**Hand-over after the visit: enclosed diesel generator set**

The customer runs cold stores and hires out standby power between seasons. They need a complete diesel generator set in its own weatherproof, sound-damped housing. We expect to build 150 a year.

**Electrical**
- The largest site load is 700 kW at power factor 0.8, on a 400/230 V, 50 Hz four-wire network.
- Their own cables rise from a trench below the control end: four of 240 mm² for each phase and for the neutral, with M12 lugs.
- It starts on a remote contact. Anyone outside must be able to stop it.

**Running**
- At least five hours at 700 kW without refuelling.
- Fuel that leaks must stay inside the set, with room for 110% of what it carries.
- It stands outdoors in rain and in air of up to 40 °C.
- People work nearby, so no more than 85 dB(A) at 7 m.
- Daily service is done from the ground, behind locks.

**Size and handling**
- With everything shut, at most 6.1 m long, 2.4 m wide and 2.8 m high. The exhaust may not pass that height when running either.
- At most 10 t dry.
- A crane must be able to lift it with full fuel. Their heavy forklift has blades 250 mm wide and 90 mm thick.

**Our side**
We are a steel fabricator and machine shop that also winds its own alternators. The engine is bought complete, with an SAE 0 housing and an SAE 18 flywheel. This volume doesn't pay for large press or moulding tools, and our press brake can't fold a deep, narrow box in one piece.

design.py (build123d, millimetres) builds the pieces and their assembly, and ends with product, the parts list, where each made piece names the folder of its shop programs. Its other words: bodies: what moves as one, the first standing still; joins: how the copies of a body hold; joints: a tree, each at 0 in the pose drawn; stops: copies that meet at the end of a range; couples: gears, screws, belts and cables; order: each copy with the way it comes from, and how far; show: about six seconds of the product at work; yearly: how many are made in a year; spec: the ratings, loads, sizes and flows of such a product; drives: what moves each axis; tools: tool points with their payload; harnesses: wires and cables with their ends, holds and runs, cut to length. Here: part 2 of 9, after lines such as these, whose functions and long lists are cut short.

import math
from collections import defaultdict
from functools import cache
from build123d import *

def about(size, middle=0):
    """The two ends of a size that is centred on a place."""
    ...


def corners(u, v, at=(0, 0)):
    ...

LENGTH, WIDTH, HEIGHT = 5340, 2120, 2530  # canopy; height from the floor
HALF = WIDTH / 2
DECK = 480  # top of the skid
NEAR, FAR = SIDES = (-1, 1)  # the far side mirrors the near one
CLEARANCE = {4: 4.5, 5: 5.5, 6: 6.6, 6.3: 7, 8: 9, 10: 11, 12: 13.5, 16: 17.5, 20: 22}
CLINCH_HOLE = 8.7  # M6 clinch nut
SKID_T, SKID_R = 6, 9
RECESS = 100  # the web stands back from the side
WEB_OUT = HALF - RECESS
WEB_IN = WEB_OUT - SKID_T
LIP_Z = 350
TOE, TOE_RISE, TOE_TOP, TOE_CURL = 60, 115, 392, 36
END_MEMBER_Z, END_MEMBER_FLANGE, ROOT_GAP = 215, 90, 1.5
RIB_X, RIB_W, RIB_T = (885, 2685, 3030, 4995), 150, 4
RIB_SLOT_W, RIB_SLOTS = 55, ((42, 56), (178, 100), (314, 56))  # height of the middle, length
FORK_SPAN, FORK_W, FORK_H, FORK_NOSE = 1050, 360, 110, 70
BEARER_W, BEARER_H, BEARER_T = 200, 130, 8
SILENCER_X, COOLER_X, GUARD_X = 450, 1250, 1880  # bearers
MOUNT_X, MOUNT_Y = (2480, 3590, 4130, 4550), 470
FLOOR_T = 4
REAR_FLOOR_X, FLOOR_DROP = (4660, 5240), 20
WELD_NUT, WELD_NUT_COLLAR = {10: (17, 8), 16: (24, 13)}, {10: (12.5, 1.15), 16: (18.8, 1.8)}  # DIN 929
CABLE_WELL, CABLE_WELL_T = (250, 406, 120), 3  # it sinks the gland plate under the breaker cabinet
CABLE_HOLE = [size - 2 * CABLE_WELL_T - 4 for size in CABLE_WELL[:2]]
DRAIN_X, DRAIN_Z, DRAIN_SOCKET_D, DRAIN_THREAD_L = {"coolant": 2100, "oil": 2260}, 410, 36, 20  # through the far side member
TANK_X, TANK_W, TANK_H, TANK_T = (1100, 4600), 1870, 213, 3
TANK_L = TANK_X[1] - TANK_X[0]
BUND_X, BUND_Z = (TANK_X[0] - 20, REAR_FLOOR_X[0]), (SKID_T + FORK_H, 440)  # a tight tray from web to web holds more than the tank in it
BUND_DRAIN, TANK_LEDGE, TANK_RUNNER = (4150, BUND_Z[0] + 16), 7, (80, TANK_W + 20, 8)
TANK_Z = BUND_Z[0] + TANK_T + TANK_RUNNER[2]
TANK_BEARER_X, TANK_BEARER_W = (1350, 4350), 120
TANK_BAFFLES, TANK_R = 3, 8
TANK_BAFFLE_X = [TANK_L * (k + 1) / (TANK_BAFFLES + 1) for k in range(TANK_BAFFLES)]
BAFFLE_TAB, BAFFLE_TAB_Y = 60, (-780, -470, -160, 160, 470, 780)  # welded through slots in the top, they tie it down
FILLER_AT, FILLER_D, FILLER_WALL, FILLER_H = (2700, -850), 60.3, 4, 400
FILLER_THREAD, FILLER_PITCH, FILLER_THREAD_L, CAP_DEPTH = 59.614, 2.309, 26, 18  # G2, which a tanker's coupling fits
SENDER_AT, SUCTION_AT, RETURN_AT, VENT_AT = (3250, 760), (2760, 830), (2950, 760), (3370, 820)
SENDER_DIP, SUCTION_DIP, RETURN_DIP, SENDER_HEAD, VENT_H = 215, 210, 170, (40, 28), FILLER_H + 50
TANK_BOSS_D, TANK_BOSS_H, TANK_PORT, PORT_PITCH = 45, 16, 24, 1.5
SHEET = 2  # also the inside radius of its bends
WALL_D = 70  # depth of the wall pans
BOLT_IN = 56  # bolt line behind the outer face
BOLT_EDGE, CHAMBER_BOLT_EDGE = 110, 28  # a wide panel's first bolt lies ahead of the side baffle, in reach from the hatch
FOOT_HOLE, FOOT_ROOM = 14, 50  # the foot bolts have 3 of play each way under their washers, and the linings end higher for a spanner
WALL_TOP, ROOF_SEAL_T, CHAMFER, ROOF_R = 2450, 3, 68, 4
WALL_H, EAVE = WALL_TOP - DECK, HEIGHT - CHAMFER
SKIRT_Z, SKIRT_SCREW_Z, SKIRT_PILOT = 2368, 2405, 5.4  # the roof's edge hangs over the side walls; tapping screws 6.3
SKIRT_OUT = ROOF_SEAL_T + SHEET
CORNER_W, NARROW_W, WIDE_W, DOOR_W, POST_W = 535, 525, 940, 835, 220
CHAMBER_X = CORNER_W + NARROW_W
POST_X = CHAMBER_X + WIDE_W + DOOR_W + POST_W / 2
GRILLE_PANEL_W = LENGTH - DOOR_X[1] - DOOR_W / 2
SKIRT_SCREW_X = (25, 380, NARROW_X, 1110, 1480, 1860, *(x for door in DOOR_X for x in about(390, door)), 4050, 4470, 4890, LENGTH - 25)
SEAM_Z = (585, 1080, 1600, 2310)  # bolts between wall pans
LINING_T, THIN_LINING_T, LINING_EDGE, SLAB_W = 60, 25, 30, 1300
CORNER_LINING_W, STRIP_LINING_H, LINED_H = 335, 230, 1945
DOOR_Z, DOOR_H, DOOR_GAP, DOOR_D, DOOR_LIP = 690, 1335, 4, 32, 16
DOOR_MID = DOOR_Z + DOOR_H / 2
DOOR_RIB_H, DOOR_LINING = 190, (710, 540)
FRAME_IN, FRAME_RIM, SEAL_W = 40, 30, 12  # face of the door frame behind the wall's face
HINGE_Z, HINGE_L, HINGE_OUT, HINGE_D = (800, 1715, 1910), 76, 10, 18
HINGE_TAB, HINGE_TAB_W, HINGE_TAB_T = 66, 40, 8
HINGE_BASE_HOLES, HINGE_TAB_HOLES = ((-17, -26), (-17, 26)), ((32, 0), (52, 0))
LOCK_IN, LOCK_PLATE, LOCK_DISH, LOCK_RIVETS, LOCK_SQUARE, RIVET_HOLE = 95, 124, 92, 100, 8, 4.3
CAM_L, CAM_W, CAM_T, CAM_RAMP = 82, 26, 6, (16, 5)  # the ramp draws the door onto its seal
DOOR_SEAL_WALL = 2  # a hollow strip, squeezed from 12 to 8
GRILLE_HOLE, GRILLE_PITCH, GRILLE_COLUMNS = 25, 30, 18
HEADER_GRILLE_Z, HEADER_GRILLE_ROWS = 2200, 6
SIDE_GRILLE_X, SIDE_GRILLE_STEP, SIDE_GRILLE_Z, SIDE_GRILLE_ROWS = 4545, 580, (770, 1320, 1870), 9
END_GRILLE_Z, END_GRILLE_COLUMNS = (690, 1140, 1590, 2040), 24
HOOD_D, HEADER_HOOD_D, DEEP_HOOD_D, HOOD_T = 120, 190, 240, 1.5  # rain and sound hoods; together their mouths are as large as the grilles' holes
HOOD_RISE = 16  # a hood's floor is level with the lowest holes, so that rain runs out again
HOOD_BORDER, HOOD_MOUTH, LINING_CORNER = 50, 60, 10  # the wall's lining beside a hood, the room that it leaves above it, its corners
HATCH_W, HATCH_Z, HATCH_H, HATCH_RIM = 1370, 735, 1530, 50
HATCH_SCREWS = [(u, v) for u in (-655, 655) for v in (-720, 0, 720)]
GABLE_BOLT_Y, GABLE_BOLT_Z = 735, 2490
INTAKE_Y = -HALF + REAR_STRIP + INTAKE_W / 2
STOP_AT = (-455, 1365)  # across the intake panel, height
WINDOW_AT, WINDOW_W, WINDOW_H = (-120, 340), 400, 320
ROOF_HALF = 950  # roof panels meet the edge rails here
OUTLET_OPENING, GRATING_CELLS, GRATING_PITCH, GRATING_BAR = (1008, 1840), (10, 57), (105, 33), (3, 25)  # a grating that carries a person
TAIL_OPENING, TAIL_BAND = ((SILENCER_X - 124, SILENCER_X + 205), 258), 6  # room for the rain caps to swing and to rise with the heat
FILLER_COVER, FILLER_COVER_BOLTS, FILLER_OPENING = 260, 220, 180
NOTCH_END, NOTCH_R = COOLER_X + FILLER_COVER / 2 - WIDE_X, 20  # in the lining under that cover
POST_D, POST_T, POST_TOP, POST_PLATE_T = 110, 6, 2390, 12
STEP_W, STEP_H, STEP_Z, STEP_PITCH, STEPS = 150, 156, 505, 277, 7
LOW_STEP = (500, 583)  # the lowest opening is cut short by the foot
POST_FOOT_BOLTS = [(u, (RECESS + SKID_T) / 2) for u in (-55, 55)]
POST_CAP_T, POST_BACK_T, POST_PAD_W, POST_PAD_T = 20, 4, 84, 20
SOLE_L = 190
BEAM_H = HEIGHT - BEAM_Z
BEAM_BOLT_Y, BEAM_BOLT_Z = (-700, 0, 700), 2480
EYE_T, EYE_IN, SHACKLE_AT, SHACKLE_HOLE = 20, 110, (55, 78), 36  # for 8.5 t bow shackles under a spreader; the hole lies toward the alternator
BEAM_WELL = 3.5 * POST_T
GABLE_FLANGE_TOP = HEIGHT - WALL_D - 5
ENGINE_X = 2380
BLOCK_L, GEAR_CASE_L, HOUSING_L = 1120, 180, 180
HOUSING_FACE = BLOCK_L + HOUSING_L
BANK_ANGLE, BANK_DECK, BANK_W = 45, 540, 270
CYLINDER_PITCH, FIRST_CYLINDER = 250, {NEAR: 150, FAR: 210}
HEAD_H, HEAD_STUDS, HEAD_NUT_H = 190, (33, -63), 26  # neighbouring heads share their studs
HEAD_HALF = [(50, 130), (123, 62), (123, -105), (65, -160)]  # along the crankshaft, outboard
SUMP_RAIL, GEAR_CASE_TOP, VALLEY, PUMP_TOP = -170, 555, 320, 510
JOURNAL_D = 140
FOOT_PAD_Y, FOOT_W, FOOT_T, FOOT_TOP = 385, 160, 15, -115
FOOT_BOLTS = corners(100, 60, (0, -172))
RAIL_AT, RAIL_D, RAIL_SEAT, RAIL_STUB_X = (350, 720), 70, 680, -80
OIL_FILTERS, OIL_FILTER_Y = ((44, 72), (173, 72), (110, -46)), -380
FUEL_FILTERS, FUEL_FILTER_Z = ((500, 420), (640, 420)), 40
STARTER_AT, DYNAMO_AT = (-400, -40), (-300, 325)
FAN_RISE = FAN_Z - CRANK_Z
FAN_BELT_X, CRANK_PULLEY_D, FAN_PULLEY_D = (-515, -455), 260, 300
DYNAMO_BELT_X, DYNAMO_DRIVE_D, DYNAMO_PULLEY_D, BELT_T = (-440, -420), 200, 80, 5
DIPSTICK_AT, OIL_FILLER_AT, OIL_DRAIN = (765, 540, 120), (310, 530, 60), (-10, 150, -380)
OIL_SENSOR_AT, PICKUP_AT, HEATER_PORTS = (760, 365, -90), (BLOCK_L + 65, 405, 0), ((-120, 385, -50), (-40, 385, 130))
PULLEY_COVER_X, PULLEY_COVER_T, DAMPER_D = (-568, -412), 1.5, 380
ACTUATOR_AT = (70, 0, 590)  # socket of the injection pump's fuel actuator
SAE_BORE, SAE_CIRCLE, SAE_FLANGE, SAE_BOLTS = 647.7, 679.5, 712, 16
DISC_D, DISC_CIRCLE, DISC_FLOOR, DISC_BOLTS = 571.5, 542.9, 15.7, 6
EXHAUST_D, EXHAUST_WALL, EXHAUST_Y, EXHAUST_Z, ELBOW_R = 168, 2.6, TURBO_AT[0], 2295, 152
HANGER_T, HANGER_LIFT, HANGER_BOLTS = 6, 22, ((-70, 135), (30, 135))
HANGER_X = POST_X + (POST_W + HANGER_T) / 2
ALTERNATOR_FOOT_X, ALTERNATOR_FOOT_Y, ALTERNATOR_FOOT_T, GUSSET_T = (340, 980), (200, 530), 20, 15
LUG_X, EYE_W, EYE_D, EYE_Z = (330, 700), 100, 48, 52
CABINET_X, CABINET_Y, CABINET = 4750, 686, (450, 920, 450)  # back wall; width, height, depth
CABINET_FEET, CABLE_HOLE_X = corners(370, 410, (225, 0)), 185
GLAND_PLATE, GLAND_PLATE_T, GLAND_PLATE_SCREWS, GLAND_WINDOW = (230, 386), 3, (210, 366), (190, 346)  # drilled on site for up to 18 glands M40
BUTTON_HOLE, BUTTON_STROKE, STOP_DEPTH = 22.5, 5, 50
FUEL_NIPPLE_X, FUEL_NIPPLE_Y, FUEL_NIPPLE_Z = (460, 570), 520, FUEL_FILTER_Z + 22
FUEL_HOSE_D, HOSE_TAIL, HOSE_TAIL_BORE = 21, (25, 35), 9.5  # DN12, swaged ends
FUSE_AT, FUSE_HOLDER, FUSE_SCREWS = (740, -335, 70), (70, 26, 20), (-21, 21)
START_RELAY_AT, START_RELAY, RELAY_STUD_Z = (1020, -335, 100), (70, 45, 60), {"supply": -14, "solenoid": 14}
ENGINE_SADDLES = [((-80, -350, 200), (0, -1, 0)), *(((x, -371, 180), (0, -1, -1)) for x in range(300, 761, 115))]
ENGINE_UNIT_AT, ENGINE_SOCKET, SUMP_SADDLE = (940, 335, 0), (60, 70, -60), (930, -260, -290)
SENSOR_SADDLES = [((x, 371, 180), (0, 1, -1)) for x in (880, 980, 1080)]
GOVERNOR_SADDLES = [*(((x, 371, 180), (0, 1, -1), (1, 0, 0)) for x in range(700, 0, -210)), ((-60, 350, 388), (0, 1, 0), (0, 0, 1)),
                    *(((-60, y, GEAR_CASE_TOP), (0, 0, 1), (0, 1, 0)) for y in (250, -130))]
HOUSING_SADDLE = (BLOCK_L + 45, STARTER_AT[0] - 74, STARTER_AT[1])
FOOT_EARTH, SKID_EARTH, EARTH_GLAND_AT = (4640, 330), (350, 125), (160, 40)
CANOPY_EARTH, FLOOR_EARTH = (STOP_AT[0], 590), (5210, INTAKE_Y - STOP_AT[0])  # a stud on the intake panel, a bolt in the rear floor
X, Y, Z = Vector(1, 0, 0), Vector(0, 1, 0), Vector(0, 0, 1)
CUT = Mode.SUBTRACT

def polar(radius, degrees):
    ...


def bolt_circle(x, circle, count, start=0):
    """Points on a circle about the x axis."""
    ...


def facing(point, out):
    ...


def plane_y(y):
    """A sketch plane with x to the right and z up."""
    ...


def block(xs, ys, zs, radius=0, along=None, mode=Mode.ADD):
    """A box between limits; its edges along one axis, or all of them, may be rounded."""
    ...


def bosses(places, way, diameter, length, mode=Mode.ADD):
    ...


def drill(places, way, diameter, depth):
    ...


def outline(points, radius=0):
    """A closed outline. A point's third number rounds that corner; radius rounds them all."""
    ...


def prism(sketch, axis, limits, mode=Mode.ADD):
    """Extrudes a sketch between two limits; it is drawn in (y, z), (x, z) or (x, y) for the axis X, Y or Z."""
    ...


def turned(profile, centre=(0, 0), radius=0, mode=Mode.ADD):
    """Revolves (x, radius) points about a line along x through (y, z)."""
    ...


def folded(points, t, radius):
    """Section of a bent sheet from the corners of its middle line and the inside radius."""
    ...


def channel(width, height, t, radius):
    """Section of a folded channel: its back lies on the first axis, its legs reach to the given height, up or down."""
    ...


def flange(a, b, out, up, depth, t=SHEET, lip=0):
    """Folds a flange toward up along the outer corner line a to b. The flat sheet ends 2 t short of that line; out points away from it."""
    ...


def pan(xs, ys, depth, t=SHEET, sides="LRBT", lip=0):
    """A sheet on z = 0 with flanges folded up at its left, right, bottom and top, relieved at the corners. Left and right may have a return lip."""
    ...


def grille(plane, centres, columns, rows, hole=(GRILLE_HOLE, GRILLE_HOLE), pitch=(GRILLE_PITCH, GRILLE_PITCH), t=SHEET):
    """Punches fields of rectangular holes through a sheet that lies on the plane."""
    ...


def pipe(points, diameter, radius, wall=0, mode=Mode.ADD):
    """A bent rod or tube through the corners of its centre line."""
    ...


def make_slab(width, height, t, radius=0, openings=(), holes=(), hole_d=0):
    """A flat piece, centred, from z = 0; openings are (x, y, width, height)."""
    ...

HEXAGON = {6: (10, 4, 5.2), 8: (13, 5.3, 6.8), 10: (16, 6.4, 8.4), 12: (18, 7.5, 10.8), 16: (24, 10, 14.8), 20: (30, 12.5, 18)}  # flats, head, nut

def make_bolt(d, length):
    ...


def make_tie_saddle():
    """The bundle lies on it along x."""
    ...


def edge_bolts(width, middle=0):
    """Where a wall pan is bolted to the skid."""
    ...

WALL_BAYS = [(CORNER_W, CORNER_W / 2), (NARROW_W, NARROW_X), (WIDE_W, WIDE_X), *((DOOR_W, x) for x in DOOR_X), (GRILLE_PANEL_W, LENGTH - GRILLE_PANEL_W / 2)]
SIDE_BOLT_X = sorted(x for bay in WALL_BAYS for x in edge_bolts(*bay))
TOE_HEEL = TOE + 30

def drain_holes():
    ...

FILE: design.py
def make_deck_rail(drains=False):
    """The angle on a side member's web, in that one's frame; the canopy stands on it."""
    mid = SKID_T / 2
    with BuildPart() as rail:
        prism(folded([(RECESS - mid, LIP_Z), (RECESS - mid, DECK - mid), (-SKID_T, DECK - mid)], SKID_T, SKID_R), X, (SKID_T, LENGTH - SKID_T))
        drill([(x, RECESS - BOLT_IN, DECK) for x in SIDE_BOLT_X], -Z, 8, SKID_T)
        drill([(POST_X + u, RECESS - v, DECK) for u, v in POST_FOOT_BOLTS], -Z, CLEARANCE[20], SKID_T)
        if drains:
            drain_holes()
    return rail.part


def make_toe():
    mid = SKID_T / 2
    with BuildPart() as toe:
        runner = [(TOE_HEEL, mid), (TOE, mid), (mid - TOE, TOE_RISE), (mid - TOE, TOE_TOP - mid), (TOE_CURL - TOE, TOE_TOP - mid)]
        prism(folded(runner, SKID_T, SKID_R), Y, about(RECESS))
    return toe.part


def make_end_member(bolts):
    mid, bend = SKID_T / 2, SKID_T + SKID_R
    with BuildPart() as member:
        block((0, SKID_T), about(WIDTH), (LIP_Z, DECK))
        fillet(member.edges().filter_by(Axis.X).group_by(Axis.Z)[-1], bend)
        block((0, SKID_T), about(2 * (WEB_IN - ROOT_GAP)), (END_MEMBER_Z, LIP_Z))
        block((0, SKID_T), about(2 * WEB_IN), (DECK - bend - mid, DECK), mode=CUT)
        prism(folded([(mid, LIP_Z), (mid, DECK - mid), (END_MEMBER_FLANGE, DECK - mid)], SKID_T, SKID_R), Y, about(2 * (WEB_IN - SKID_T)))
        drill([(BOLT_IN, y, DECK) for y in bolts], -Z, 8, SKID_T)
    return member.part


def make_skid_rib():
    clip = SKID_T + 2 * SKID_R
    with BuildPart() as rib:
        prism(channel(RIB_W, RECESS, RIB_T, RIB_T), Z, (SKID_T, LIP_Z))
        prism(outline([(RECESS - clip, 0), (RECESS, 0), (RECESS, clip)]), X, about(RIB_W), CUT)
        for z, length in RIB_SLOTS:
            block(about(RIB_SLOT_W), (0, RIB_T), about(length, z), 20, Axis.Y, CUT)
    return rib.part


def make_fork_tunnel():
    """z = 0 is its top."""
    nose = HALF - FORK_NOSE
    with BuildPart() as tunnel:
        prism(channel(FORK_W, -FORK_H, SKID_T, SKID_R), Y, about(WIDTH))
        for side in SIDES:
            slant = [(nose, 0), (HALF, 0), (HALF, SKID_T - FORK_H), (nose, -SKID_T - 2 * SKID_R)]
            prism(outline([(side * y, z) for y, z in slant]), X, about(FORK_W), CUT)
    return tunnel.part


def make_fork_floor():
    """It closes a tunnel from below, between the side members' soles."""
    return make_slab(FORK_W, 2 * (WEB_OUT + SKID_R), SKID_T)


def make_tank_bearer():
    with BuildPart() as bearer:
        prism(channel(TANK_BEARER_W, 10 - FORK_H, RIB_T, RIB_T), Y, about(2 * WEB_IN))
    return bearer.part


def make_bearer(tapped, nuts=()):
    """A cross bearer with tapped holes, listed by thread, and seats for M16 weld nuts; z = 0 is its top."""
    with BuildPart() as bearer:
        prism(channel(BEARER_W, -BEARER_H, BEARER_T, 1.5 * BEARER_T), Y, about(2 * WEB_IN))
        for thread, holes in tapped.items():
            drill([(x, y, 0) for x, y in holes], -Z, thread, BEARER_T)
        if nuts:
            drill([(x, y, 0) for x, y in nuts], -Z, WELD_NUT_COLLAR[16][0], BEARER_T)
    return bearer.part


def make_post_pad():
    """It leads the lifting post's pull into the web; y = 0 is the line of its bolts."""
    inside = RECESS - POST_FOOT_BOLTS[0][1]
    with BuildPart() as pad:
        block(about(POST_W - 20), (inside - POST_PAD_W, inside), (0, POST_PAD_T))
        drill([(u, 0, 0) for u, _ in POST_FOOT_BOLTS], Z, 20, POST_PAD_T)
    return pad.part


def make_front_floor():
    """Rain that falls through the air outlet leaves by its four holes."""
    length = BUND_X[0] - SKID_T
    return make_slab(length, 2 * WEB_IN, TANK_T, holes=corners(length - 120, 2 * WEB_IN - 120), hole_d=25)


def make_bund_floor():
    """Floor and front wall of the bund; the origin is their outer corner."""
    mid = TANK_T / 2
    with BuildPart() as floor:
        prism(folded([(mid, BUND_Z[1] - BUND_Z[0]), (mid, mid), (BUND_X[1] - BUND_X[0] + TANK_LEDGE, mid)], TANK_T, TANK_T), Y, about(2 * WEB_IN))
    return floor.part


def make_rear_bulkhead():
    """The bund's rear wall, which the tank's drain passes; z = 0 is the tank's underside."""
    with BuildPart() as bulkhead:
        block((-TANK_T, 0), about(2 * WEB_IN), (-TANK_RUNNER[2], BUND_Z[1] - TANK_Z))
        drill([(0, *DRAIN_AT)], -X, DRAIN_SOCKET_D + 0.3, TANK_T)
    return bulkhead.part


FLOOR_NUTS = [(x, -CABINET_Y - y) for x, y in (*CABINET_FEET, SKID_EARTH)] + [(FLOOR_EARTH[0] - CABINET_X, -FLOOR_EARTH[1])]


def make_rear_floor():
    """It lies flanges down, with x = 0 at the breaker cabinet's back wall; its y is the set's -y."""
    with BuildPart() as floor:
        pan([x - CABINET_X for x in REAR_FLOOR_X], about(2 * WEB_IN), 80, FLOOR_T)
        block(about(CABLE_HOLE[0], CABLE_HOLE_X), about(CABLE_HOLE[1], -CABINET_Y), (0, FLOOR_T), 15, Axis.Z, CUT)
        drill([(x, y, 0) for x, y in FLOOR_NUTS], Z, WELD_NUT_COLLAR[10][0], FLOOR_T)
    return floor.part


def make_cable_well():
    """It hangs under the rear floor; the gland plate lies in it."""
    length, width, depth = CABLE_WELL
    with BuildPart() as well:
        pan(about(length), about(width), depth, CABLE_WELL_T)
        block(*map(about, GLAND_WINDOW), (0, CABLE_WELL_T), 15, Axis.Z, CUT)
        drill([(x, y, 0) for x, y in corners(*GLAND_PLATE_SCREWS)], Z, 5, CABLE_WELL_T)
    return well.part


TANK_WALL_H = TANK_H - FLOOR_T
DRAIN_AT = (0, TANK_T + TANK_BOSS_D / 2 + 3)


def make_tank_tub():
    with BuildPart() as tub:
        prism(channel(TANK_W, TANK_WALL_H, TANK_T, TANK_R), X, (0, TANK_L))
    return tub.part


def make_tank_plate(baffle=False, drain=False):
    """An end wall or a baffle, standing in the tub."""
    inside = TANK_W - 2 * TANK_T
    with BuildPart() as plate:
        block((0, TANK_T), about(inside), (TANK_T, TANK_WALL_H))
        fillet(plate.edges().filter_by(Axis.X).group_by(Axis.Z)[0], TANK_R)
        if baffle:
            drill([(0, y * inside / 3, z) for y in (-1, 0, 1) for z in (TANK_T, TANK_WALL_H)], X, 110, TANK_T)
            for y in BAFFLE_TAB_Y:
                block((0, TANK_T), about(BAFFLE_TAB, y), (TANK_WALL_H, TANK_H))
        if drain:
            drill([(0, *DRAIN_AT)], X, TANK_PORT + 2, TANK_T)
    return plate.part


def make_tank_top():
    """What is spilt on it runs off its edges into the bund."""
    with BuildPart() as top:
        block((0, TANK_L), about(TANK_W + 2 * TANK_LEDGE), (0, FLOOR_T))
        for x in TANK_BAFFLE_X:
            for y in BAFFLE_TAB_Y:
                block(about(TANK_T + 0.3, x + TANK_T / 2), about(BAFFLE_TAB + 0.3, y), (0, FLOOR_T), mode=CUT)
        drill([(FILLER_AT[0] - TANK_X[0], FILLER_AT[1], 0)], Z, FILLER_D - 2 * FILLER_WALL, FLOOR_T)
        drill([(x - TANK_X[0], y, 0) for x, y in (SENDER_AT, SUCTION_AT, RETURN_AT, VENT_AT)], Z, TANK_PORT + 2, FLOOR_T)
    return top.part


def make_filler_neck():
    with BuildPart() as neck:
        bosses([(0, 0, 0)], Z, FILLER_D, FILLER_H - FILLER_THREAD_L)
        bosses([(0, 0, FILLER_H)], -Z, FILLER_THREAD, FILLER_THREAD_L)
        drill([(0, 0, 0)], Z, FILLER_D - 2 * FILLER_WALL, FILLER_H)
    return neck.part


def make_filler_cap():
    with BuildPart() as cap:
        bosses([(0, 0, -CAP_DEPTH)], Z, 74, 28)
        fillet(cap.edges().sort_by(Axis.Z)[-1], 5)
        block(about(58), about(14), (5, 26), 4)
        drill([(0, 0, 0)], -Z, FILLER_THREAD, CAP_DEPTH)
    return cap.part


def make_tank_fitting(dip=0, bore=0, top=(0, 0)):
    """An M24 x 1.5 fitting with a dip tube below and a (diameter, height) spigot or head above."""
    with BuildPart() as fitting:
        with BuildSketch():
            RegularPolygon(16, 6, major_radius=False)
        extrude(amount=12)
        bosses([(0, 0, 0)], -Z, TANK_PORT, 14)
        if dip:
            bosses([(0, 0, 0)], -Z, 18, dip)
        if top[0]:
            bosses([(0, 0, 12)], Z, *top)
        if bore:
            drill([(0, 0, 12 + top[1])], -Z, bore, 26 + top[1] + dip)
    return fitting.part


def make_tank_vent():
    """A standpipe that ends above the filler's mouth, under a breather cap."""
    with BuildPart() as vent:
        add(make_tank_fitting(bore=16, top=(21, VENT_H)))
        round_body((0, 0, VENT_H), Z, 48, 36, 6)
    return vent.part


# ================================================================ lifting frame
# Posts, wall pans and doors are drawn with x across, y up and z inward from the outer face.
POST_SPAN = (POST_PLATE_T, POST_TOP - POST_CAP_T - DECK)


def make_post():
    with BuildPart() as post:
        prism(channel(POST_W, POST_D, POST_T, 2 * POST_T), Y, POST_SPAN)
        for low, high in (LOW_STEP, *(about(STEP_H, STEP_Z + k * STEP_PITCH) for k in range(1, STEPS))):
            block(about(STEP_W), (low - DECK, high - DECK), (0, POST_T), 12, Axis.Z, CUT)
        drill([(-POST_W / 2, z - DECK, BOLT_IN) for z in SEAM_Z], X, 8, POST_W)
    return post.part


def make_post_back():
    with BuildPart() as back:
        block(about(POST_W - 2 * POST_T), POST_SPAN, (0, POST_BACK_T))
    return back.part


def make_post_plate(length, t, holes, hole_d):
    """Foot, cap or sole: it lies flat, y inward from the canopy's side."""
    with BuildPart() as plate:
        block(about(POST_W), (0, length), (0, t))
        drill([(u, v, 0) for u, v in holes], Z, hole_d, t)
    return plate.part


def make_lifting_beam():
    """z = 0 is its top; it is open above the lifting eyes."""
    with BuildPart() as beam:
        prism(channel(POST_W, -BEAM_H, POST_T, 2 * POST_T), Y, about(WIDTH))
        for side in SIDES:
            notch = [(SOLE_L - POST_T, 0), (0, 0), (0, -CHAMFER), (CHAMFER - BEAM_WELL, -BEAM_WELL), (SOLE_L - POST_T, -BEAM_WELL)]
            prism(outline([(side * (HALF - y), z) for y, z in notch]), X, about(POST_W), CUT)
        drill([(-POST_W / 2, y, BEAM_BOLT_Z - HEIGHT) for y in BEAM_BOLT_Y], X, 8, POST_W)
        drill([(POST_W / 2, side * (pipe_y(HANGER_X) + u), EXHAUST_Z + v - HEIGHT) for side in SIDES for u, v in HANGER_BOLTS], -X, 8, POST_T)
    return beam.part


def make_beam_bulkhead():
    with BuildPart() as plate:
        block(about(POST_W - 2 * POST_T), (0, POST_T), (0, BEAM_H - POST_T))
        fillet(plate.edges().filter_by(Axis.Y).group_by(Axis.Z)[-1], 2 * POST_T)
    return plate.part


def make_lifting_eye():
    """It stands on the sole between the beam's legs; the shackle's pin goes in from the beam's open end."""
    (u, v), half = SHACKLE_AT, POST_W / 2 - POST_T
    with BuildPart() as eye:
        prism(outline(both_sides([(half, 0), (half, BEAM_H - BEAM_WELL), (half - BEAM_WELL, BEAM_H)])), Y, about(EYE_T))
        drill([(u, -EYE_T / 2, v)], Y, SHACKLE_HOLE, EYE_T)
    return eye.part


def make_alternator_eye():
    with BuildPart() as eye:
        with BuildSketch(Plane.YZ):
            Rectangle(EYE_W, EYE_Z, align=(Align.CENTER, Align.MIN))
            with Locations((0, EYE_Z)):
                Circle(EYE_W / 2)
                Circle(EYE_D / 2, mode=CUT)
        extrude(amount=GUSSET_T / 2, both=True)
    return eye.part


# ================================================================ canopy walls
FRONT_STRIP = HALF - HATCH_W / 2
DOOR_TOP, HATCH_TOP = DOOR_Z + DOOR_H, HATCH_Z + HATCH_H


def seam_holes(width, low, high, origin=None, depth=BOLT_IN):
    """Holes in both upright flanges of a pan that stands between two heights."""
    origin = low if origin is None else origin
    drill([(-width / 2, z - origin, depth) for z in SEAM_Z if low < z < high], X, CLEARANCE[8], width)


def skirt_screws(span):
    """The roof's screws along a stretch of the side, counted from its first end."""
    return [abs(x - span[0]) for x in SKIRT_SCREW_X if min(span) < x < max(span)]


def make_wall_panel(width, low=DECK, high=WALL_TOP, hinges=0, grille_z=None):
    """A side panel, sill or header; hinges is the edge (-1 or 1) that carries a door."""
    with BuildPart() as panel:
        pan(about(width), (0, high - low), WALL_D)
        seam_holes(width, low, high)
        if low == DECK:
            drill([((hinges or 1) * x, 0, BOLT_IN) for x in edge_bolts(width)], Y, FOOT_HOLE, SHEET)
        if high == WALL_TOP:
            bay = about(width, dict(WALL_BAYS)[width])
            drill([((hinges or 1) * (x - width / 2), SKIRT_SCREW_Z - low, 0) for x in skirt_screws(bay)], Z, SKIRT_PILOT, SHEET)
        if hinges:
            drill([(hinges * (width / 2 + u), z + v - low, 0) for z in HINGE_Z for u, v in HINGE_BASE_HOLES], Z, CLEARANCE[6], SHEET)
        if grille_z:
            grille(Plane.XY, [(0, grille_z - low)], GRILLE_COLUMNS, HEADER_GRILLE_ROWS)
    return panel.part


def make_gable_panel(width, low, bolt_x=None, intake=False):
    """An end wall pan whose face runs up past the roof's end flange."""
    with BuildPart() as panel:
        pan(about(width), (0, GABLE_FLANGE_TOP - low), WALL_D, sides="LRB")
        block(about(width - 4 * SHEET), (GABLE_FLANGE_TOP - low, HEIGHT - low), (0, SHEET))
        block(about(width - 1), (GABLE_FLANGE_TOP + 3 - low, HEIGHT - low), (0, SHEET))
        seam_holes(width, low, HEIGHT)
        if bolt_x:
            drill([(bolt_x, GABLE_BOLT_Z - low, 0)], Z, CLEARANCE[8], SHEET)
        if intake:
            drill([(x, 0, BOLT_IN) for x in edge_bolts(width)], Y, FOOT_HOLE, SHEET)
            drill([(STOP_AT[0], STOP_AT[1] - low, 0)], Z, BUTTON_HOLE, SHEET)
            drill([(INTAKE_Y, GABLE_BOLT_Z - low, 0)], Z, CLEARANCE[8], SHEET)
            grille(Plane.XY, [(0, z - low) for z in END_GRILLE_Z], END_GRILLE_COLUMNS, SIDE_GRILLE_ROWS)
    return panel.part


@cache
def make_corner_panel(side_w, end_w, intake=False, end_hinges=False):
    """Folded round the canopy's corner: x along the side, y along the end wall, z up from the skid."""
    t, bend = SHEET, 2 * SHEET
    top, notch = HEIGHT - DECK, GABLE_FLANGE_TOP - DECK
    hinge_holes = [(u, z + v - DECK) for z in HINGE_Z for u, v in HINGE_BASE_HOLES]
    with BuildPart() as panel:
        prism(folded([(side_w - bend, t / 2), (t / 2, t / 2), (t / 2, end_w - bend)], t, t), Z, (bend, WALL_H - bend))
        gable = [(bend, WALL_H - bend), (end_w - bend, WALL_H - bend), (end_w - bend, notch + 3), (end_w - 0.5, notch + 3),
                 (end_w - 0.5, top), (CHAMFER, top), (0, EAVE - DECK), (0, WALL_H), (bend, WALL_H)]
        prism(outline(gable), X, (0, t))
        flange((side_w, 0, bend), (side_w, 0, WALL_H - bend), X, Y, WALL_D)
        flange((0, end_w, bend), (0, end_w, notch), Y, X, WALL_D)
        flange((WALL_D + t, 0, 0), (side_w - bend, 0, 0), -Z, Y, WALL_D)
        flange((0, 2 * bend, 0), (0, end_w - bend, 0), -Z, X, WALL_D)
        flange((2 * bend, 0, WALL_H), (side_w - bend, 0, WALL_H), Z, Y, WALL_D)
        drill([(side_w, BOLT_IN, z - DECK) for z in SEAM_Z], -X, CLEARANCE[8], t)
        drill([(BOLT_IN, end_w, z - DECK) for z in SEAM_Z], -Y, CLEARANCE[8], t)
        drill([(x, BOLT_IN, 0) for x in edge_bolts(side_w, side_w / 2)], Z, FOOT_HOLE, t)
        drill([(x, 0, SKIRT_SCREW_Z - DECK) for x in skirt_screws((LENGTH, LENGTH - side_w) if intake else (0, side_w))], Y, SKIRT_PILOT, t)
        if end_hinges:
            drill([(0, end_w + u, z) for u, z in hinge_holes], X, CLEARANCE[6], t)
        if intake:
            drill([(side_w + u, 0, z) for u, z in hinge_holes], Y, CLEARANCE[6], t)
            fields = [(x, z - DECK) for x in about(SIDE_GRILLE_STEP, LENGTH - SIDE_GRILLE_X) for z in SIDE_GRILLE_Z]
            grille(plane_y(t), fields, GRILLE_COLUMNS, SIDE_GRILLE_ROWS)
        else:
            drill([(BOLT_IN, end_w - BOLT_EDGE, 0)], Z, FOOT_HOLE, t)
            drill([(0, HALF - GABLE_BOLT_Y, GABLE_BOLT_Z - DECK)], X, CLEARANCE[8], t)
    return panel.part


def make_hood(size, depth=HOOD_D):
    """Open at the top; its three flanges are stitch-welded to the wall."""
    with BuildPart() as hood:
        pan(*map(about, size), depth, HOOD_T, "LRB")
    return hood.part


def make_frame(width, height, low, rim, nuts=()):
    """The rebate that a door or the hatch shuts against."""
    with BuildPart() as frame:
        pan(about(width), about(height), WALL_D - FRAME_IN)
        block(about(width - 2 * rim), about(height - 2 * rim), (0, SHEET), 10, Axis.Z, CUT)
        seam_holes(width, low, low + height, low + height / 2, BOLT_IN - FRAME_IN)
        if low == DECK:
            drill([(x, -height / 2, BOLT_IN - FRAME_IN) for x in edge_bolts(width)], Y, FOOT_HOLE, SHEET)
        if nuts:
            drill([(u, v, 0) for u, v in nuts], Z, CLINCH_HOLE, SHEET)
    return frame.part


def make_seal(width, height, strip, t):
    """Sponge strip under the edge of a door or the hatch, which squeezes it by a third; t is its height as drawn."""
    width, height = (size - 2 * DOOR_GAP - SEAL_W for size in (width, height))
    return make_slab(width + strip, height + strip, t, openings=[(0, 0, width - strip, height - strip)])


def make_door_seal(height):
    t, wall = FRAME_IN - DOOR_D, DOOR_SEAL_WALL
    with BuildPart() as seal:
        add(make_seal(DOOR_W, height, SEAL_W, t))
        add(Pos(0, 0, wall) * make_seal(DOOR_W, height, SEAL_W - 2 * wall, t - 2 * wall), mode=CUT)
    return seal.part


def make_lining(width, height):
    """Foam for a pan of that size; it keeps clear of the bolts."""
    return make_slab(width - 2 * LINING_EDGE, height - 2 * LINING_EDGE, LINING_T)


def make_hood_lining(width, height):
    return make_slab(width - 10, height - 10, THIN_LINING_T)


def hood_windows(hood, levels):
    """The spans in x and y of the windows that a wall's lining has for its hoods."""
    (width, height), middle = hood, DECK + LINED_H / 2
    return [(about(width + LINING_CORNER), about(height + HOOD_MOUTH + LINING_CORNER, z + HOOD_RISE - middle + HOOD_MOUTH / 2)) for z in levels]


def make_grille_lining(hood, levels):
    """It covers a grille wall round its hoods."""
    with BuildPart() as lining:
        add(make_slab(hood[0] + 2 * HOOD_BORDER, LINED_H - 2 * LINING_EDGE, THIN_LINING_T))
        for xs, ys in hood_windows(hood, levels):
            block(xs, ys, (0, THIN_LINING_T), LINING_CORNER, Axis.Z, CUT)
    return lining.part


def make_filler_lining():
    with BuildPart() as lining:
        add(make_lining(WIDE_W, 2 * ROOF_HALF))
        block((-WIDE_W, NOTCH_END), about(FILLER_COVER), (0, LINING_T), NOTCH_R, Axis.Z, CUT)
    return lining.part


def make_hatch():
    """Its edges press the seal as far as the spacers let them."""
    with BuildPart() as hatch:
        pan(about(HATCH_W - 2 * DOOR_GAP), about(HATCH_H - 2 * DOOR_GAP), DOOR_D)
        drill([(u, v, 0) for u, v in HATCH_SCREWS], Z, CLEARANCE[6], SHEET)
    return hatch.part


# ================================================================ doors
LOCK_X = DOOR_W / 2 - LOCK_IN
CAM_Z = FRAME_IN + SHEET
LOCK_FLOOR, LOCK_SPINDLE, LOCK_BAR = 20, 16, 16


def make_door(hand, window=False, drop=0):
    """hand is the edge (-1 or 1) that has the hinges; drop lengthens it downward."""
    with BuildPart() as door:
        pan(about(DOOR_W - 2 * DOOR_GAP), about(DOOR_H + drop - 2 * DOOR_GAP, -drop / 2), DOOR_D, lip=DOOR_LIP)
        drill([(hand * (DOOR_W / 2 - u), z + v - DOOR_MID, 0) for z in HINGE_Z for u, v in HINGE_TAB_HOLES], Z, CLEARANCE[6], SHEET)
        drill([(-hand * LOCK_X, 0, 0)], Z, LOCK_DISH + 1, SHEET)
        drill([(u, v, 0) for u, v in corners(LOCK_RIVETS, LOCK_RIVETS, (-hand * LOCK_X, 0))], Z, RIVET_HOLE, SHEET)
        if window:
            block(about(WINDOW_W, WINDOW_AT[0]), about(WINDOW_H, WINDOW_AT[1]), (0, SHEET), 40, Axis.Z, CUT)
    return door.part


def make_door_rib():
    """z = 0 is its back, level with the door's inner edge."""
    with BuildPart() as rib:
        prism(channel(DOOR_RIB_H, SHEET - DOOR_D, SHEET, SHEET), X, about(DOOR_W - 2 * (DOOR_GAP + DOOR_LIP + SHEET)))
        drill([(LOCK_X, 0, 0)], -Z, 34, SHEET)
    return rib.part


def make_hinge_base():
    """x = 0 is the seam and +x the door. The open leaf lands on the base."""
    high = 2 * HINGE_OUT - HINGE_TAB_T
    with BuildPart() as base:
        block((-25, 0), about(HINGE_L), (-high, 0), 4, Axis.Z)
        bosses([(0, -HINGE_L / 2, -HINGE_OUT)], Y, HINGE_D, HINGE_L)
        block(about(2 * HINGE_OUT + 1), about(HINGE_TAB_W + 0.4), (-2 * HINGE_OUT, 0), mode=CUT)
        bosses([(0, -HINGE_L / 2, -HINGE_OUT)], Y, 8, HINGE_L)
        drill([(u, v, 0) for u, v in HINGE_BASE_HOLES], -Z, 6, 9)
    return base.part


def make_hinge_leaf():
    with BuildPart() as leaf:
        block((2, HINGE_TAB), about(HINGE_TAB_W), (-HINGE_TAB_T, 0))
        fillet(leaf.edges().filter_by(Axis.Z).group_by(Axis.X)[-1], 16)
        bosses([(0, -HINGE_TAB_W / 2, -HINGE_OUT)], Y, HINGE_D, HINGE_TAB_W)
        drill([(0, -HINGE_TAB_W / 2, -HINGE_OUT)], Y, 8.1, HINGE_TAB_W)
        drill([(u, v, 0) for u, v in HINGE_TAB_HOLES], -Z, 6, 7)
    return leaf.part


def make_lock_dish():
    with BuildPart() as dish:
        block(about(LOCK_PLATE), about(LOCK_PLATE), (-SHEET, 0), 26, Axis.Z)
        bosses([(0, 0, 0)], Z, LOCK_DISH, LOCK_FLOOR + SHEET)
        bosses([(0, 0, 0)], Z, 28, CAM_Z - 0.2)
        drill([(0, 0, -SHEET)], Z, LOCK_DISH - 2 * SHEET, LOCK_FLOOR + SHEET)
        block((LOCK_BAR / 2, 28), (-28, -LOCK_BAR / 2), (8, LOCK_FLOOR))  # stops the handle both ways
        drill([(0, 0, 0)], Z, 31, LOCK_FLOOR)
        drill([(0, 0, 0)], Z, LOCK_SPINDLE + 0.1, CAM_Z)
        drill([(u, v, 0) for u, v in corners(LOCK_RIVETS, LOCK_RIVETS)], -Z, RIVET_HOLE, SHEET)
    return dish.part


def make_lock_handle():
    with BuildPart() as handle:
        block(about(80), about(LOCK_BAR), (-10, 16), 6, Axis.Y)
        bosses([(0, 0, -12)], Z, 30, LOCK_FLOOR + 12)
        bosses([(0, 0, 0)], Z, LOCK_SPINDLE, CAM_Z)
        block(about(LOCK_SQUARE), about(LOCK_SQUARE), (CAM_Z, CAM_Z + CAM_T - 0.5))
        block(about(10), about(2.5), (-12, -4), mode=CUT)  # keyway
        drill([(0, 0, CAM_Z + CAM_T)], -Z, 5, 14)
    return handle.part


def make_lock_cam(ramp=True):
    """The wing on its leading edge is ground to a ramp on the side toward the frame."""
    half, (run, rise) = CAM_W / 2, CAM_RAMP
    with BuildPart() as cam:
        with BuildSketch():
            add(outline([(-half, half, 10), (-half, -half, 10), (CAM_L / 2, -half), (CAM_L / 2 + run, -half - run), (CAM_L, -half - run, 3), (CAM_L, half, 6)]))
            Rectangle(LOCK_SQUARE + 0.1, LOCK_SQUARE + 0.1, mode=CUT)
        extrude(amount=CAM_T)
        if ramp:
            prism(outline([(-half, 0), (-half - run, rise), (-half - run, 0)]), X, (0, CAM_L), CUT)
    return cam.part


def make_window_rubber():
    """H section: it grips the door's sheet outside and the pane inside."""
    with BuildPart() as rubber:
        block(about(WINDOW_W), about(WINDOW_H), (0, SHEET), 40, Axis.Z)
        for lip in ((-5, 0), (SHEET, SHEET + 5)):
            block(about(WINDOW_W + 16), about(WINDOW_H + 16), lip, 48, Axis.Z)
        block(about(WINDOW_W - 28), about(WINDOW_H - 28), (-5, SHEET + 5), 26, Axis.Z, CUT)
        block(about(WINDOW_W - 12), about(WINDOW_H - 12), (-1, 3), 34, Axis.Z, CUT)
    return rubber.part


# ================================================================ roof
FRONT_ROOF, REAR_ROOF = (SHEET, POST_X - POST_W / 2 - ROOF_SEAL_T), (POST_X + POST_W / 2 + ROOF_SEAL_T, LENGTH - SHEET - ROOF_SEAL_T)
OUTLET_PANEL_L, MIDDLE_PANEL_L, REAR_PANEL_L = CHAMBER_X - SHEET, DOOR_W - ROOF_SEAL_T, GRILLE_PANEL_W - SHEET - ROOF_SEAL_T
GABLE_BOLTS = {"outlet": about(2 * GABLE_BOLT_Y), "rear": (-GABLE_BOLT_Y, 0, GABLE_BOLT_Y)}


@cache
def make_roof_rail(span):
    """The near one: y inward from the wall's face, z up from the skirt's edge."""
    skirt, top = SHEET / 2 - SKIRT_OUT, HEIGHT - SKIRT_Z - SHEET / 2
    with BuildPart() as rail:
        prism(folded([(skirt, 0), (skirt, top - CHAMFER + skirt), (CHAMFER, top), (HALF - ROOF_HALF, top)], SHEET, ROOF_R), X, (0, span[1] - span[0]))
        drill([(x, -SKIRT_OUT, SKIRT_SCREW_Z - SKIRT_Z) for x in skirt_screws(span)], Y, CLEARANCE[6.3], SHEET)
    return rail.part


def make_roof_seal(span):
    """It lies between skirt and wall; z = 0 is the row of screws."""
    with BuildPart() as seal:
        block((0, span[1] - span[0]), about(ROOF_SEAL_T), about(2 * (SKIRT_SCREW_Z - SKIRT_Z)))
        drill([(x, -ROOF_SEAL_T / 2, 0) for x in skirt_screws(span)], Y, CLEARANCE[6.3], ROOF_SEAL_T)
    return seal.part

def make_roof_panel(length, kind):
    """x from its bolted edge, or the filler's front one; z = 0 on top. kind: outlet, filler, middle or rear."""
    with BuildPart() as panel:
        prism(Pos(length / 2, 0) * channel(length, -WALL_D, SHEET, SHEET), Y, about(2 * ROOF_HALF))
        if kind in GABLE_BOLTS:
            drill([(0, y, GABLE_BOLT_Z - HEIGHT) for y in GABLE_BOLTS[kind]], X, CLEARANCE[8], SHEET)
        if kind == "middle":
            drill([(0, y, BEAM_BOLT_Z - HEIGHT) for y in BEAM_BOLT_Y], X, CLEARANCE[8], SHEET)
        if kind == "filler":
            at = (COOLER_X - CHAMBER_X, 0)
            block(about(FILLER_OPENING, at[0]), about(FILLER_OPENING), (-SHEET, 0), 15, Axis.Z, CUT)
            drill([(x, y, 0) for x, y in corners(FILLER_COVER_BOLTS, FILLER_COVER_BOLTS, at)], -Z, CLINCH_HOLE, SHEET)
        if kind == "outlet":
            block(about(OUTLET_OPENING[0], length / 2), about(OUTLET_OPENING[1]), (-SHEET, 0), 15, Axis.Z, CUT)
    return panel.part


def make_outlet_grating():
    """Its bars span between the outlet panel's flanges, and are banded round the tail pipes; z = 0 is its underside."""
    (t, height), (xs, width) = GRATING_BAR, TAIL_OPENING
    with BuildPart() as grating:
        block((2 * SHEET, CHAMBER_X - SHEET), about(GRATING_CELLS[1] * GRATING_PITCH[1] + t), (0, height))
        grille(Plane.XY, [(SHEET + OUTLET_PANEL_L / 2, 0)], *GRATING_CELLS, [pitch - t for pitch in GRATING_PITCH], GRATING_PITCH, height)
        for band, mode in ((TAIL_BAND, Mode.ADD), (0, CUT)):
            for side in SIDES:
                block((xs[0] - band, xs[1] + band), about(width + 2 * band, side * EXHAUST_Y), (0, height), mode=mode)
    return grating.part


def make_cross_seal(bolt_ys, bolt_z):
    """It lies between a roof's end and the lifting beam or the gable; z = 0 is the roof's top."""
    with BuildPart() as seal:
        prism(outline(both_sides([(HALF, -WALL_D), (HALF, -CHAMFER), (HALF - CHAMFER, 0)])), X, (0, ROOF_SEAL_T))
        drill([(0, y, bolt_z - HEIGHT) for y in bolt_ys], X, CLEARANCE[8], ROOF_SEAL_T)
    return seal.part


def make_filler_cover(t=SHEET, opening=0):
    """The cover over the coolant filler, or its gasket."""
    return make_slab(FILLER_COVER, FILLER_COVER, t, 15, [(0, 0, opening, opening)] if opening else (), corners(FILLER_COVER_BOLTS, FILLER_COVER_BOLTS), CLEARANCE[6])


# ================================================================ engine (bought complete; its inside is not drawn)
def bank(across, up):
    """(y, z) of a point on the far bank: across runs outboard, up along the cylinders from the deck."""
    (y0, z0), (y1, z1) = polar(BANK_DECK + up, BANK_ANGLE), polar(across, BANK_ANGLE - 90)
    return y0 + y1, z0 + z1


def bank_box(across, up):
    return outline([bank(across[0], up[0]), bank(across[1], up[0]), bank(across[1], up[1]), bank(across[0], up[1])])


def cylinders(side):
    return [FIRST_CYLINDER[side] + k * CYLINDER_PITCH for k in range(4)]


def on_deck(side, x):
    """The frame of a cylinder head: y runs outboard, z along the cylinder."""
    return Pos(x) * outward(side) * Rot(-BANK_ANGLE, 0, 0) * Pos(0, 0, BANK_DECK)


def bolt_heads(points, out, d):
    """The bolts of a bought unit."""
    head = make_bolt(d, 3)
    add([facing(at, out) * head for at in points])


def hose_tails(points, way):
    """Nipples of a bought unit, from their tips."""
    bosses(points, way, HOSE_TAIL[0], HOSE_TAIL[1] + 10)


def round_body(at, way, d, length, radius):
    """A cylinder with rounded rims."""
    body = Solid.make_cylinder(d / 2, length, Plane(at, z_dir=way))
    add(body.fillet(radius, body.edges().filter_by(GeomType.CIRCLE)))


def both_sides(half):
    return half + [(-y, z) for y, z in reversed(half)]


def foot_pads(x):
    for side in SIDES:
        block(about(FOOT_W, x), (side * 295, side * FOOT_PAD_Y), (FOOT_TOP - 115, FOOT_TOP))
        drill([(x + u, side * FOOT_PAD_Y, z) for u, z in FOOT_BOLTS], -side * Y, 16, 32)


def gear_case():
    half = [(290, SUMP_RAIL), (350, -90), (350, GEAR_CASE_TOP)]
    prism(outline(both_sides(half), 30), X, (-GEAR_CASE_L, 0))
    block((-GEAR_CASE_L, -92), (-350, -280), (483, GEAR_CASE_TOP), mode=CUT)
    for z in (250, 335, 440, 470):
        block((-150, -16), about(724), about(14, z), 5)
    bolt_heads([(-GEAR_CASE_L, y, z) for y, z in both_sides([(325, 200), (325, 440), (200, 530)])], -X, 12)
    turned([(-GEAR_CASE_L, 0), (-GEAR_CASE_L, 110), (-240, 80), (-450, 60), (-450, 30), (-590, 30), (-590, 0)], (0, FAN_RISE))  # fan bracket
    block((-270, -GEAR_CASE_L), about(60, DYNAMO_AT[0]), about(80, DYNAMO_AT[1]), 10, Axis.X)
    hose_tails(HEATER_PORTS, -Y)


def head_studs(side):
    """The first inboard stud of the near bank and the last of the far one carry the lifting eyes."""
    for k in range(5):
        deck = on_deck(side, FIRST_CYLINDER[side] + (k - 0.5) * CYLINDER_PITCH)
        up = Plane(deck).z_dir
        seats = [(deck * Pos(0, v, HEAD_H)).position for v in HEAD_STUDS]
        bosses(seats, -up, 20, HEAD_H)
        bosses(seats, up, 46, HEAD_NUT_H - HEXAGON[20][1])
        bolt_heads([at + up * (HEAD_NUT_H - HEXAGON[20][1]) for at in seats], up, 20)
        if k == 2 + 2 * side:
            add(deck * Solid.make_torus(27, 8, Plane((0, HEAD_STUDS[1], HEAD_H + HEAD_NUT_H + 29), z_dir=Y)))


def make_engine_block():
    with BuildPart() as crankcase:
        prism(outline(both_sides([(300, SUMP_RAIL), (330, 139), bank(BANK_W / 2, 0), bank(-BANK_W / 2, 0), (130, VALLEY)])), X, (0, BLOCK_L))
        gear_case()
        for side in SIDES:
            add([on_deck(side, x) * Solid.make_cone(95, 115, 100, Plane((0, 38, -110))) for x in cylinders(side)])  # water jackets
            head_studs(side)
            cover = Vector(BLOCK_L, side * 350, 305)  # end of the water gallery
            round_body(cover - X * 4, X, 84, 14, 4)
            bolt_heads([cover + at for at in bolt_circle(10, 56, 3, 90)], X, 8)
        block((-10, 240), (OIL_FILTER_Y, -300), (-110, 135), 30, Axis.Y)  # oil filter head
        bolt_heads([(x, OIL_FILTER_Y, z) for x, z in corners(190, 70, (115, -50))], -Y, 10)
        block((267, 770), (-462, -295), (SUMP_RAIL, -17), 28)  # oil cooler
        for x in (398, 663):
            block(about(14, x), (-466, -295), (SUMP_RAIL + 4, -13), 24, Axis.X)
        block((420, 720), (310, 485), (FUEL_FILTER_Z, FUEL_FILTER_Z + 45), 20, Axis.Z)  # fuel filter head
        hose_tails([(x, FUEL_NIPPLE_Y, FUEL_NIPPLE_Z) for x in FUEL_NIPPLE_X], -Y)
        block((230, 390), (295, 332), (-130, 60), 25, Axis.Y)  # crankcase door
        bolt_heads([(x, 332, z) for x, z in corners(120, 150, (OIL_FILLER_AT[0], -35))], Y, 10)
        for (x, y, z), d in ((OIL_FILLER_AT, 56), (DIPSTICK_AT, 16)):
            pipe([(x, 290, z - 160), (x, y, z - 70), (x, y, z)], d, 50)
        round_body(Vector(OIL_FILLER_AT) - Z * 10, Z, 76, 26, 6)
        bosses([OIL_SENSOR_AT], -Y, 24, 65)
        block(about(90, FUSE_AT[0]), (FUSE_AT[1], -300), about(70, FUSE_AT[2]), 8, Axis.Y)
        drill([Vector(FUSE_AT) + Z * v for v in FUSE_SCREWS], Y, 5, 10)
        add([Plane(Vector(at) - Vector(out) * 0.3, x_dir=X, z_dir=out) * make_tie_saddle() for at, out in ENGINE_SADDLES + SENSOR_SADDLES])
        add([Plane(Vector(at) - Vector(out) * 0.3, x_dir=along, z_dir=out) * make_tie_saddle() for at, out, along in GOVERNOR_SADDLES])
        block((800, 1080), (300, 335), (-110, 110))  # seat of the control unit
        block(about(START_RELAY[0] + 40, START_RELAY_AT[0]), (START_RELAY_AT[1], -300), about(START_RELAY[2], START_RELAY_AT[2]), 8, Axis.Y)
        block((40, 420), about(170), (VALLEY - 30, PUMP_TOP), 25)  # injection pump
        block((ACTUATOR_AT[0], ACTUATOR_AT[0] + 80), about(80), (PUMP_TOP - 20, ACTUATOR_AT[2] + 22), 8)
        bosses([(0, 0, FAN_RISE)], X, 110, 60)
        foot_pads(MOUNT_X[0] - ENGINE_X)
        add(make_cleaner_stand())
        drill([(-GEAR_CASE_L, 0, 0)], X, JOURNAL_D + 0.1, GEAR_CASE_L + BLOCK_L)
    return crankcase.part


def make_sump():
    rail = SUMP_RAIL - 14
    with BuildPart() as sump:
        block((20, BLOCK_L - 20), about(520), (-430, SUMP_RAIL))
        fillet(sump.edges().group_by(Axis.Z)[0] + sump.edges().filter_by(Axis.Z), 45)
        block((0, BLOCK_L), about(580), (rail, SUMP_RAIL), 20, Axis.Z)
        for x in range(260, 900, 200):
            block(about(16, x), about(544), (-380, rail + 8), 6)
        bolt_heads([(x, y, rail) for x in range(160, BLOCK_L, 200) for y in about(552)], -Z, 10)
        hose_tails([OIL_DRAIN], X)
        add(Plane(SUMP_SADDLE, x_dir=Z, z_dir=-Y) * make_tie_saddle())
    return sump.part


def make_flywheel_housing():
    with BuildPart() as housing:
        turned([(BLOCK_L, 0), (BLOCK_L, 365), (HOUSING_FACE - 40, 365), (HOUSING_FACE - 30, SAE_FLANGE / 2), (HOUSING_FACE, SAE_FLANGE / 2), (HOUSING_FACE, 0)])
        bosses([(BLOCK_L, *STARTER_AT)], X, 146, 90)
        bosses([HOUSING_SADDLE], Y, 40, 10)
        spokes((BLOCK_L, HOUSING_FACE - 40), 16, (350, 380), 5, 30, 30)
        bosses([PICKUP_AT], -Y, 22, 45)  # speed pickup over the ring gear
        add(Plane(HOUSING_SADDLE, x_dir=X, z_dir=-Y) * make_tie_saddle())
        foot_pads(MOUNT_X[1] - ENGINE_X)
        turned([(BLOCK_L, 0), (BLOCK_L, 72), (BLOCK_L + 30, 72), (BLOCK_L + 30, 345), (HOUSING_FACE - 60, 345), (HOUSING_FACE - 45, SAE_BORE / 2),
                (HOUSING_FACE, SAE_BORE / 2), (HOUSING_FACE, 0)], mode=CUT)
        drill(bolt_circle(HOUSING_FACE, SAE_CIRCLE, SAE_BOLTS, 180 / SAE_BOLTS), -X, 12, 28)
    return housing.part


def pulley_rim(span, d):
    """Profile points of a flanged belt seat."""
    x0, x1, r = span[0] - 1, span[1] + 1, d / 2
    return [(x0 - 4, r + 6), (x0, r + 6), (x0, r), (x1, r), (x1, r + 6), (x1 + 4, r + 6)]


def make_crankshaft():
    """With its pulleys, damper, flywheel and ring gear."""
    floor, r, nose = HOUSING_FACE - DISC_FLOOR, JOURNAL_D / 2, FAN_BELT_X[0] - 5
    damper = [(-400, r), (-300, r), (-300, DAMPER_D / 2), (-220, DAMPER_D / 2), (-220, 90), (-GEAR_CASE_L - 0.2, 90), (-GEAR_CASE_L - 0.2, r)]
    back = BLOCK_L + 50
    flywheel = [(BLOCK_L + 30.2, r), (BLOCK_L + 30.2, 100), (back, 100), (back, 338), (back + 30, 338), (back + 30, 305), (floor + 9, 305),
                (floor + 9, DISC_D / 2), (floor, DISC_D / 2), (floor, 160), (floor - 35, 160), (floor - 35, 0)]
    with BuildPart() as crank:
        turned([(nose, 0), *pulley_rim(FAN_BELT_X, CRANK_PULLEY_D), *pulley_rim(DYNAMO_BELT_X, DYNAMO_DRIVE_D), *damper, *flywheel])
        drill(bolt_circle(floor, DISC_CIRCLE, DISC_BOLTS), -X, 16, 32)
    return crank.part


INLET_PORT, EXHAUST_PORT = HEAD_HALF[0][1] + 8, HEAD_HALF[-1][1] - 10


def make_cylinder_head():
    with BuildPart() as head:
        prism(outline(both_sides([(x, y - 7 * (y > 0)) for x, y in HEAD_HALF]), 14), Z, (0, HEAD_H))
        for level in ((0, 25), (85, 100), (HEAD_H - 30, HEAD_H)):
            prism(outline(both_sides(HEAD_HALF), 14), Z, level)
        block(about(110), (0, INLET_PORT), (35, 165), 24, Axis.Y)
        block(about(100), (EXHAUST_PORT, 0), (20, 120), 14, Axis.Y)
        drill([(x, y, 0) for x in about(CYLINDER_PITCH) for y in HEAD_STUDS], Z, CLEARANCE[20], HEAD_H)
        upward = Vector(0, *polar(1, 90 + BANK_ANGLE))
        seat = Vector(0, RAIL_AT[0], RAIL_SEAT).rotate(Axis.X, BANK_ANGLE) + Vector(RAIL_STUB_X, 0, -BANK_DECK)
        bosses([seat], -upward, 38, 200)  # coolant outlet
    return head.part
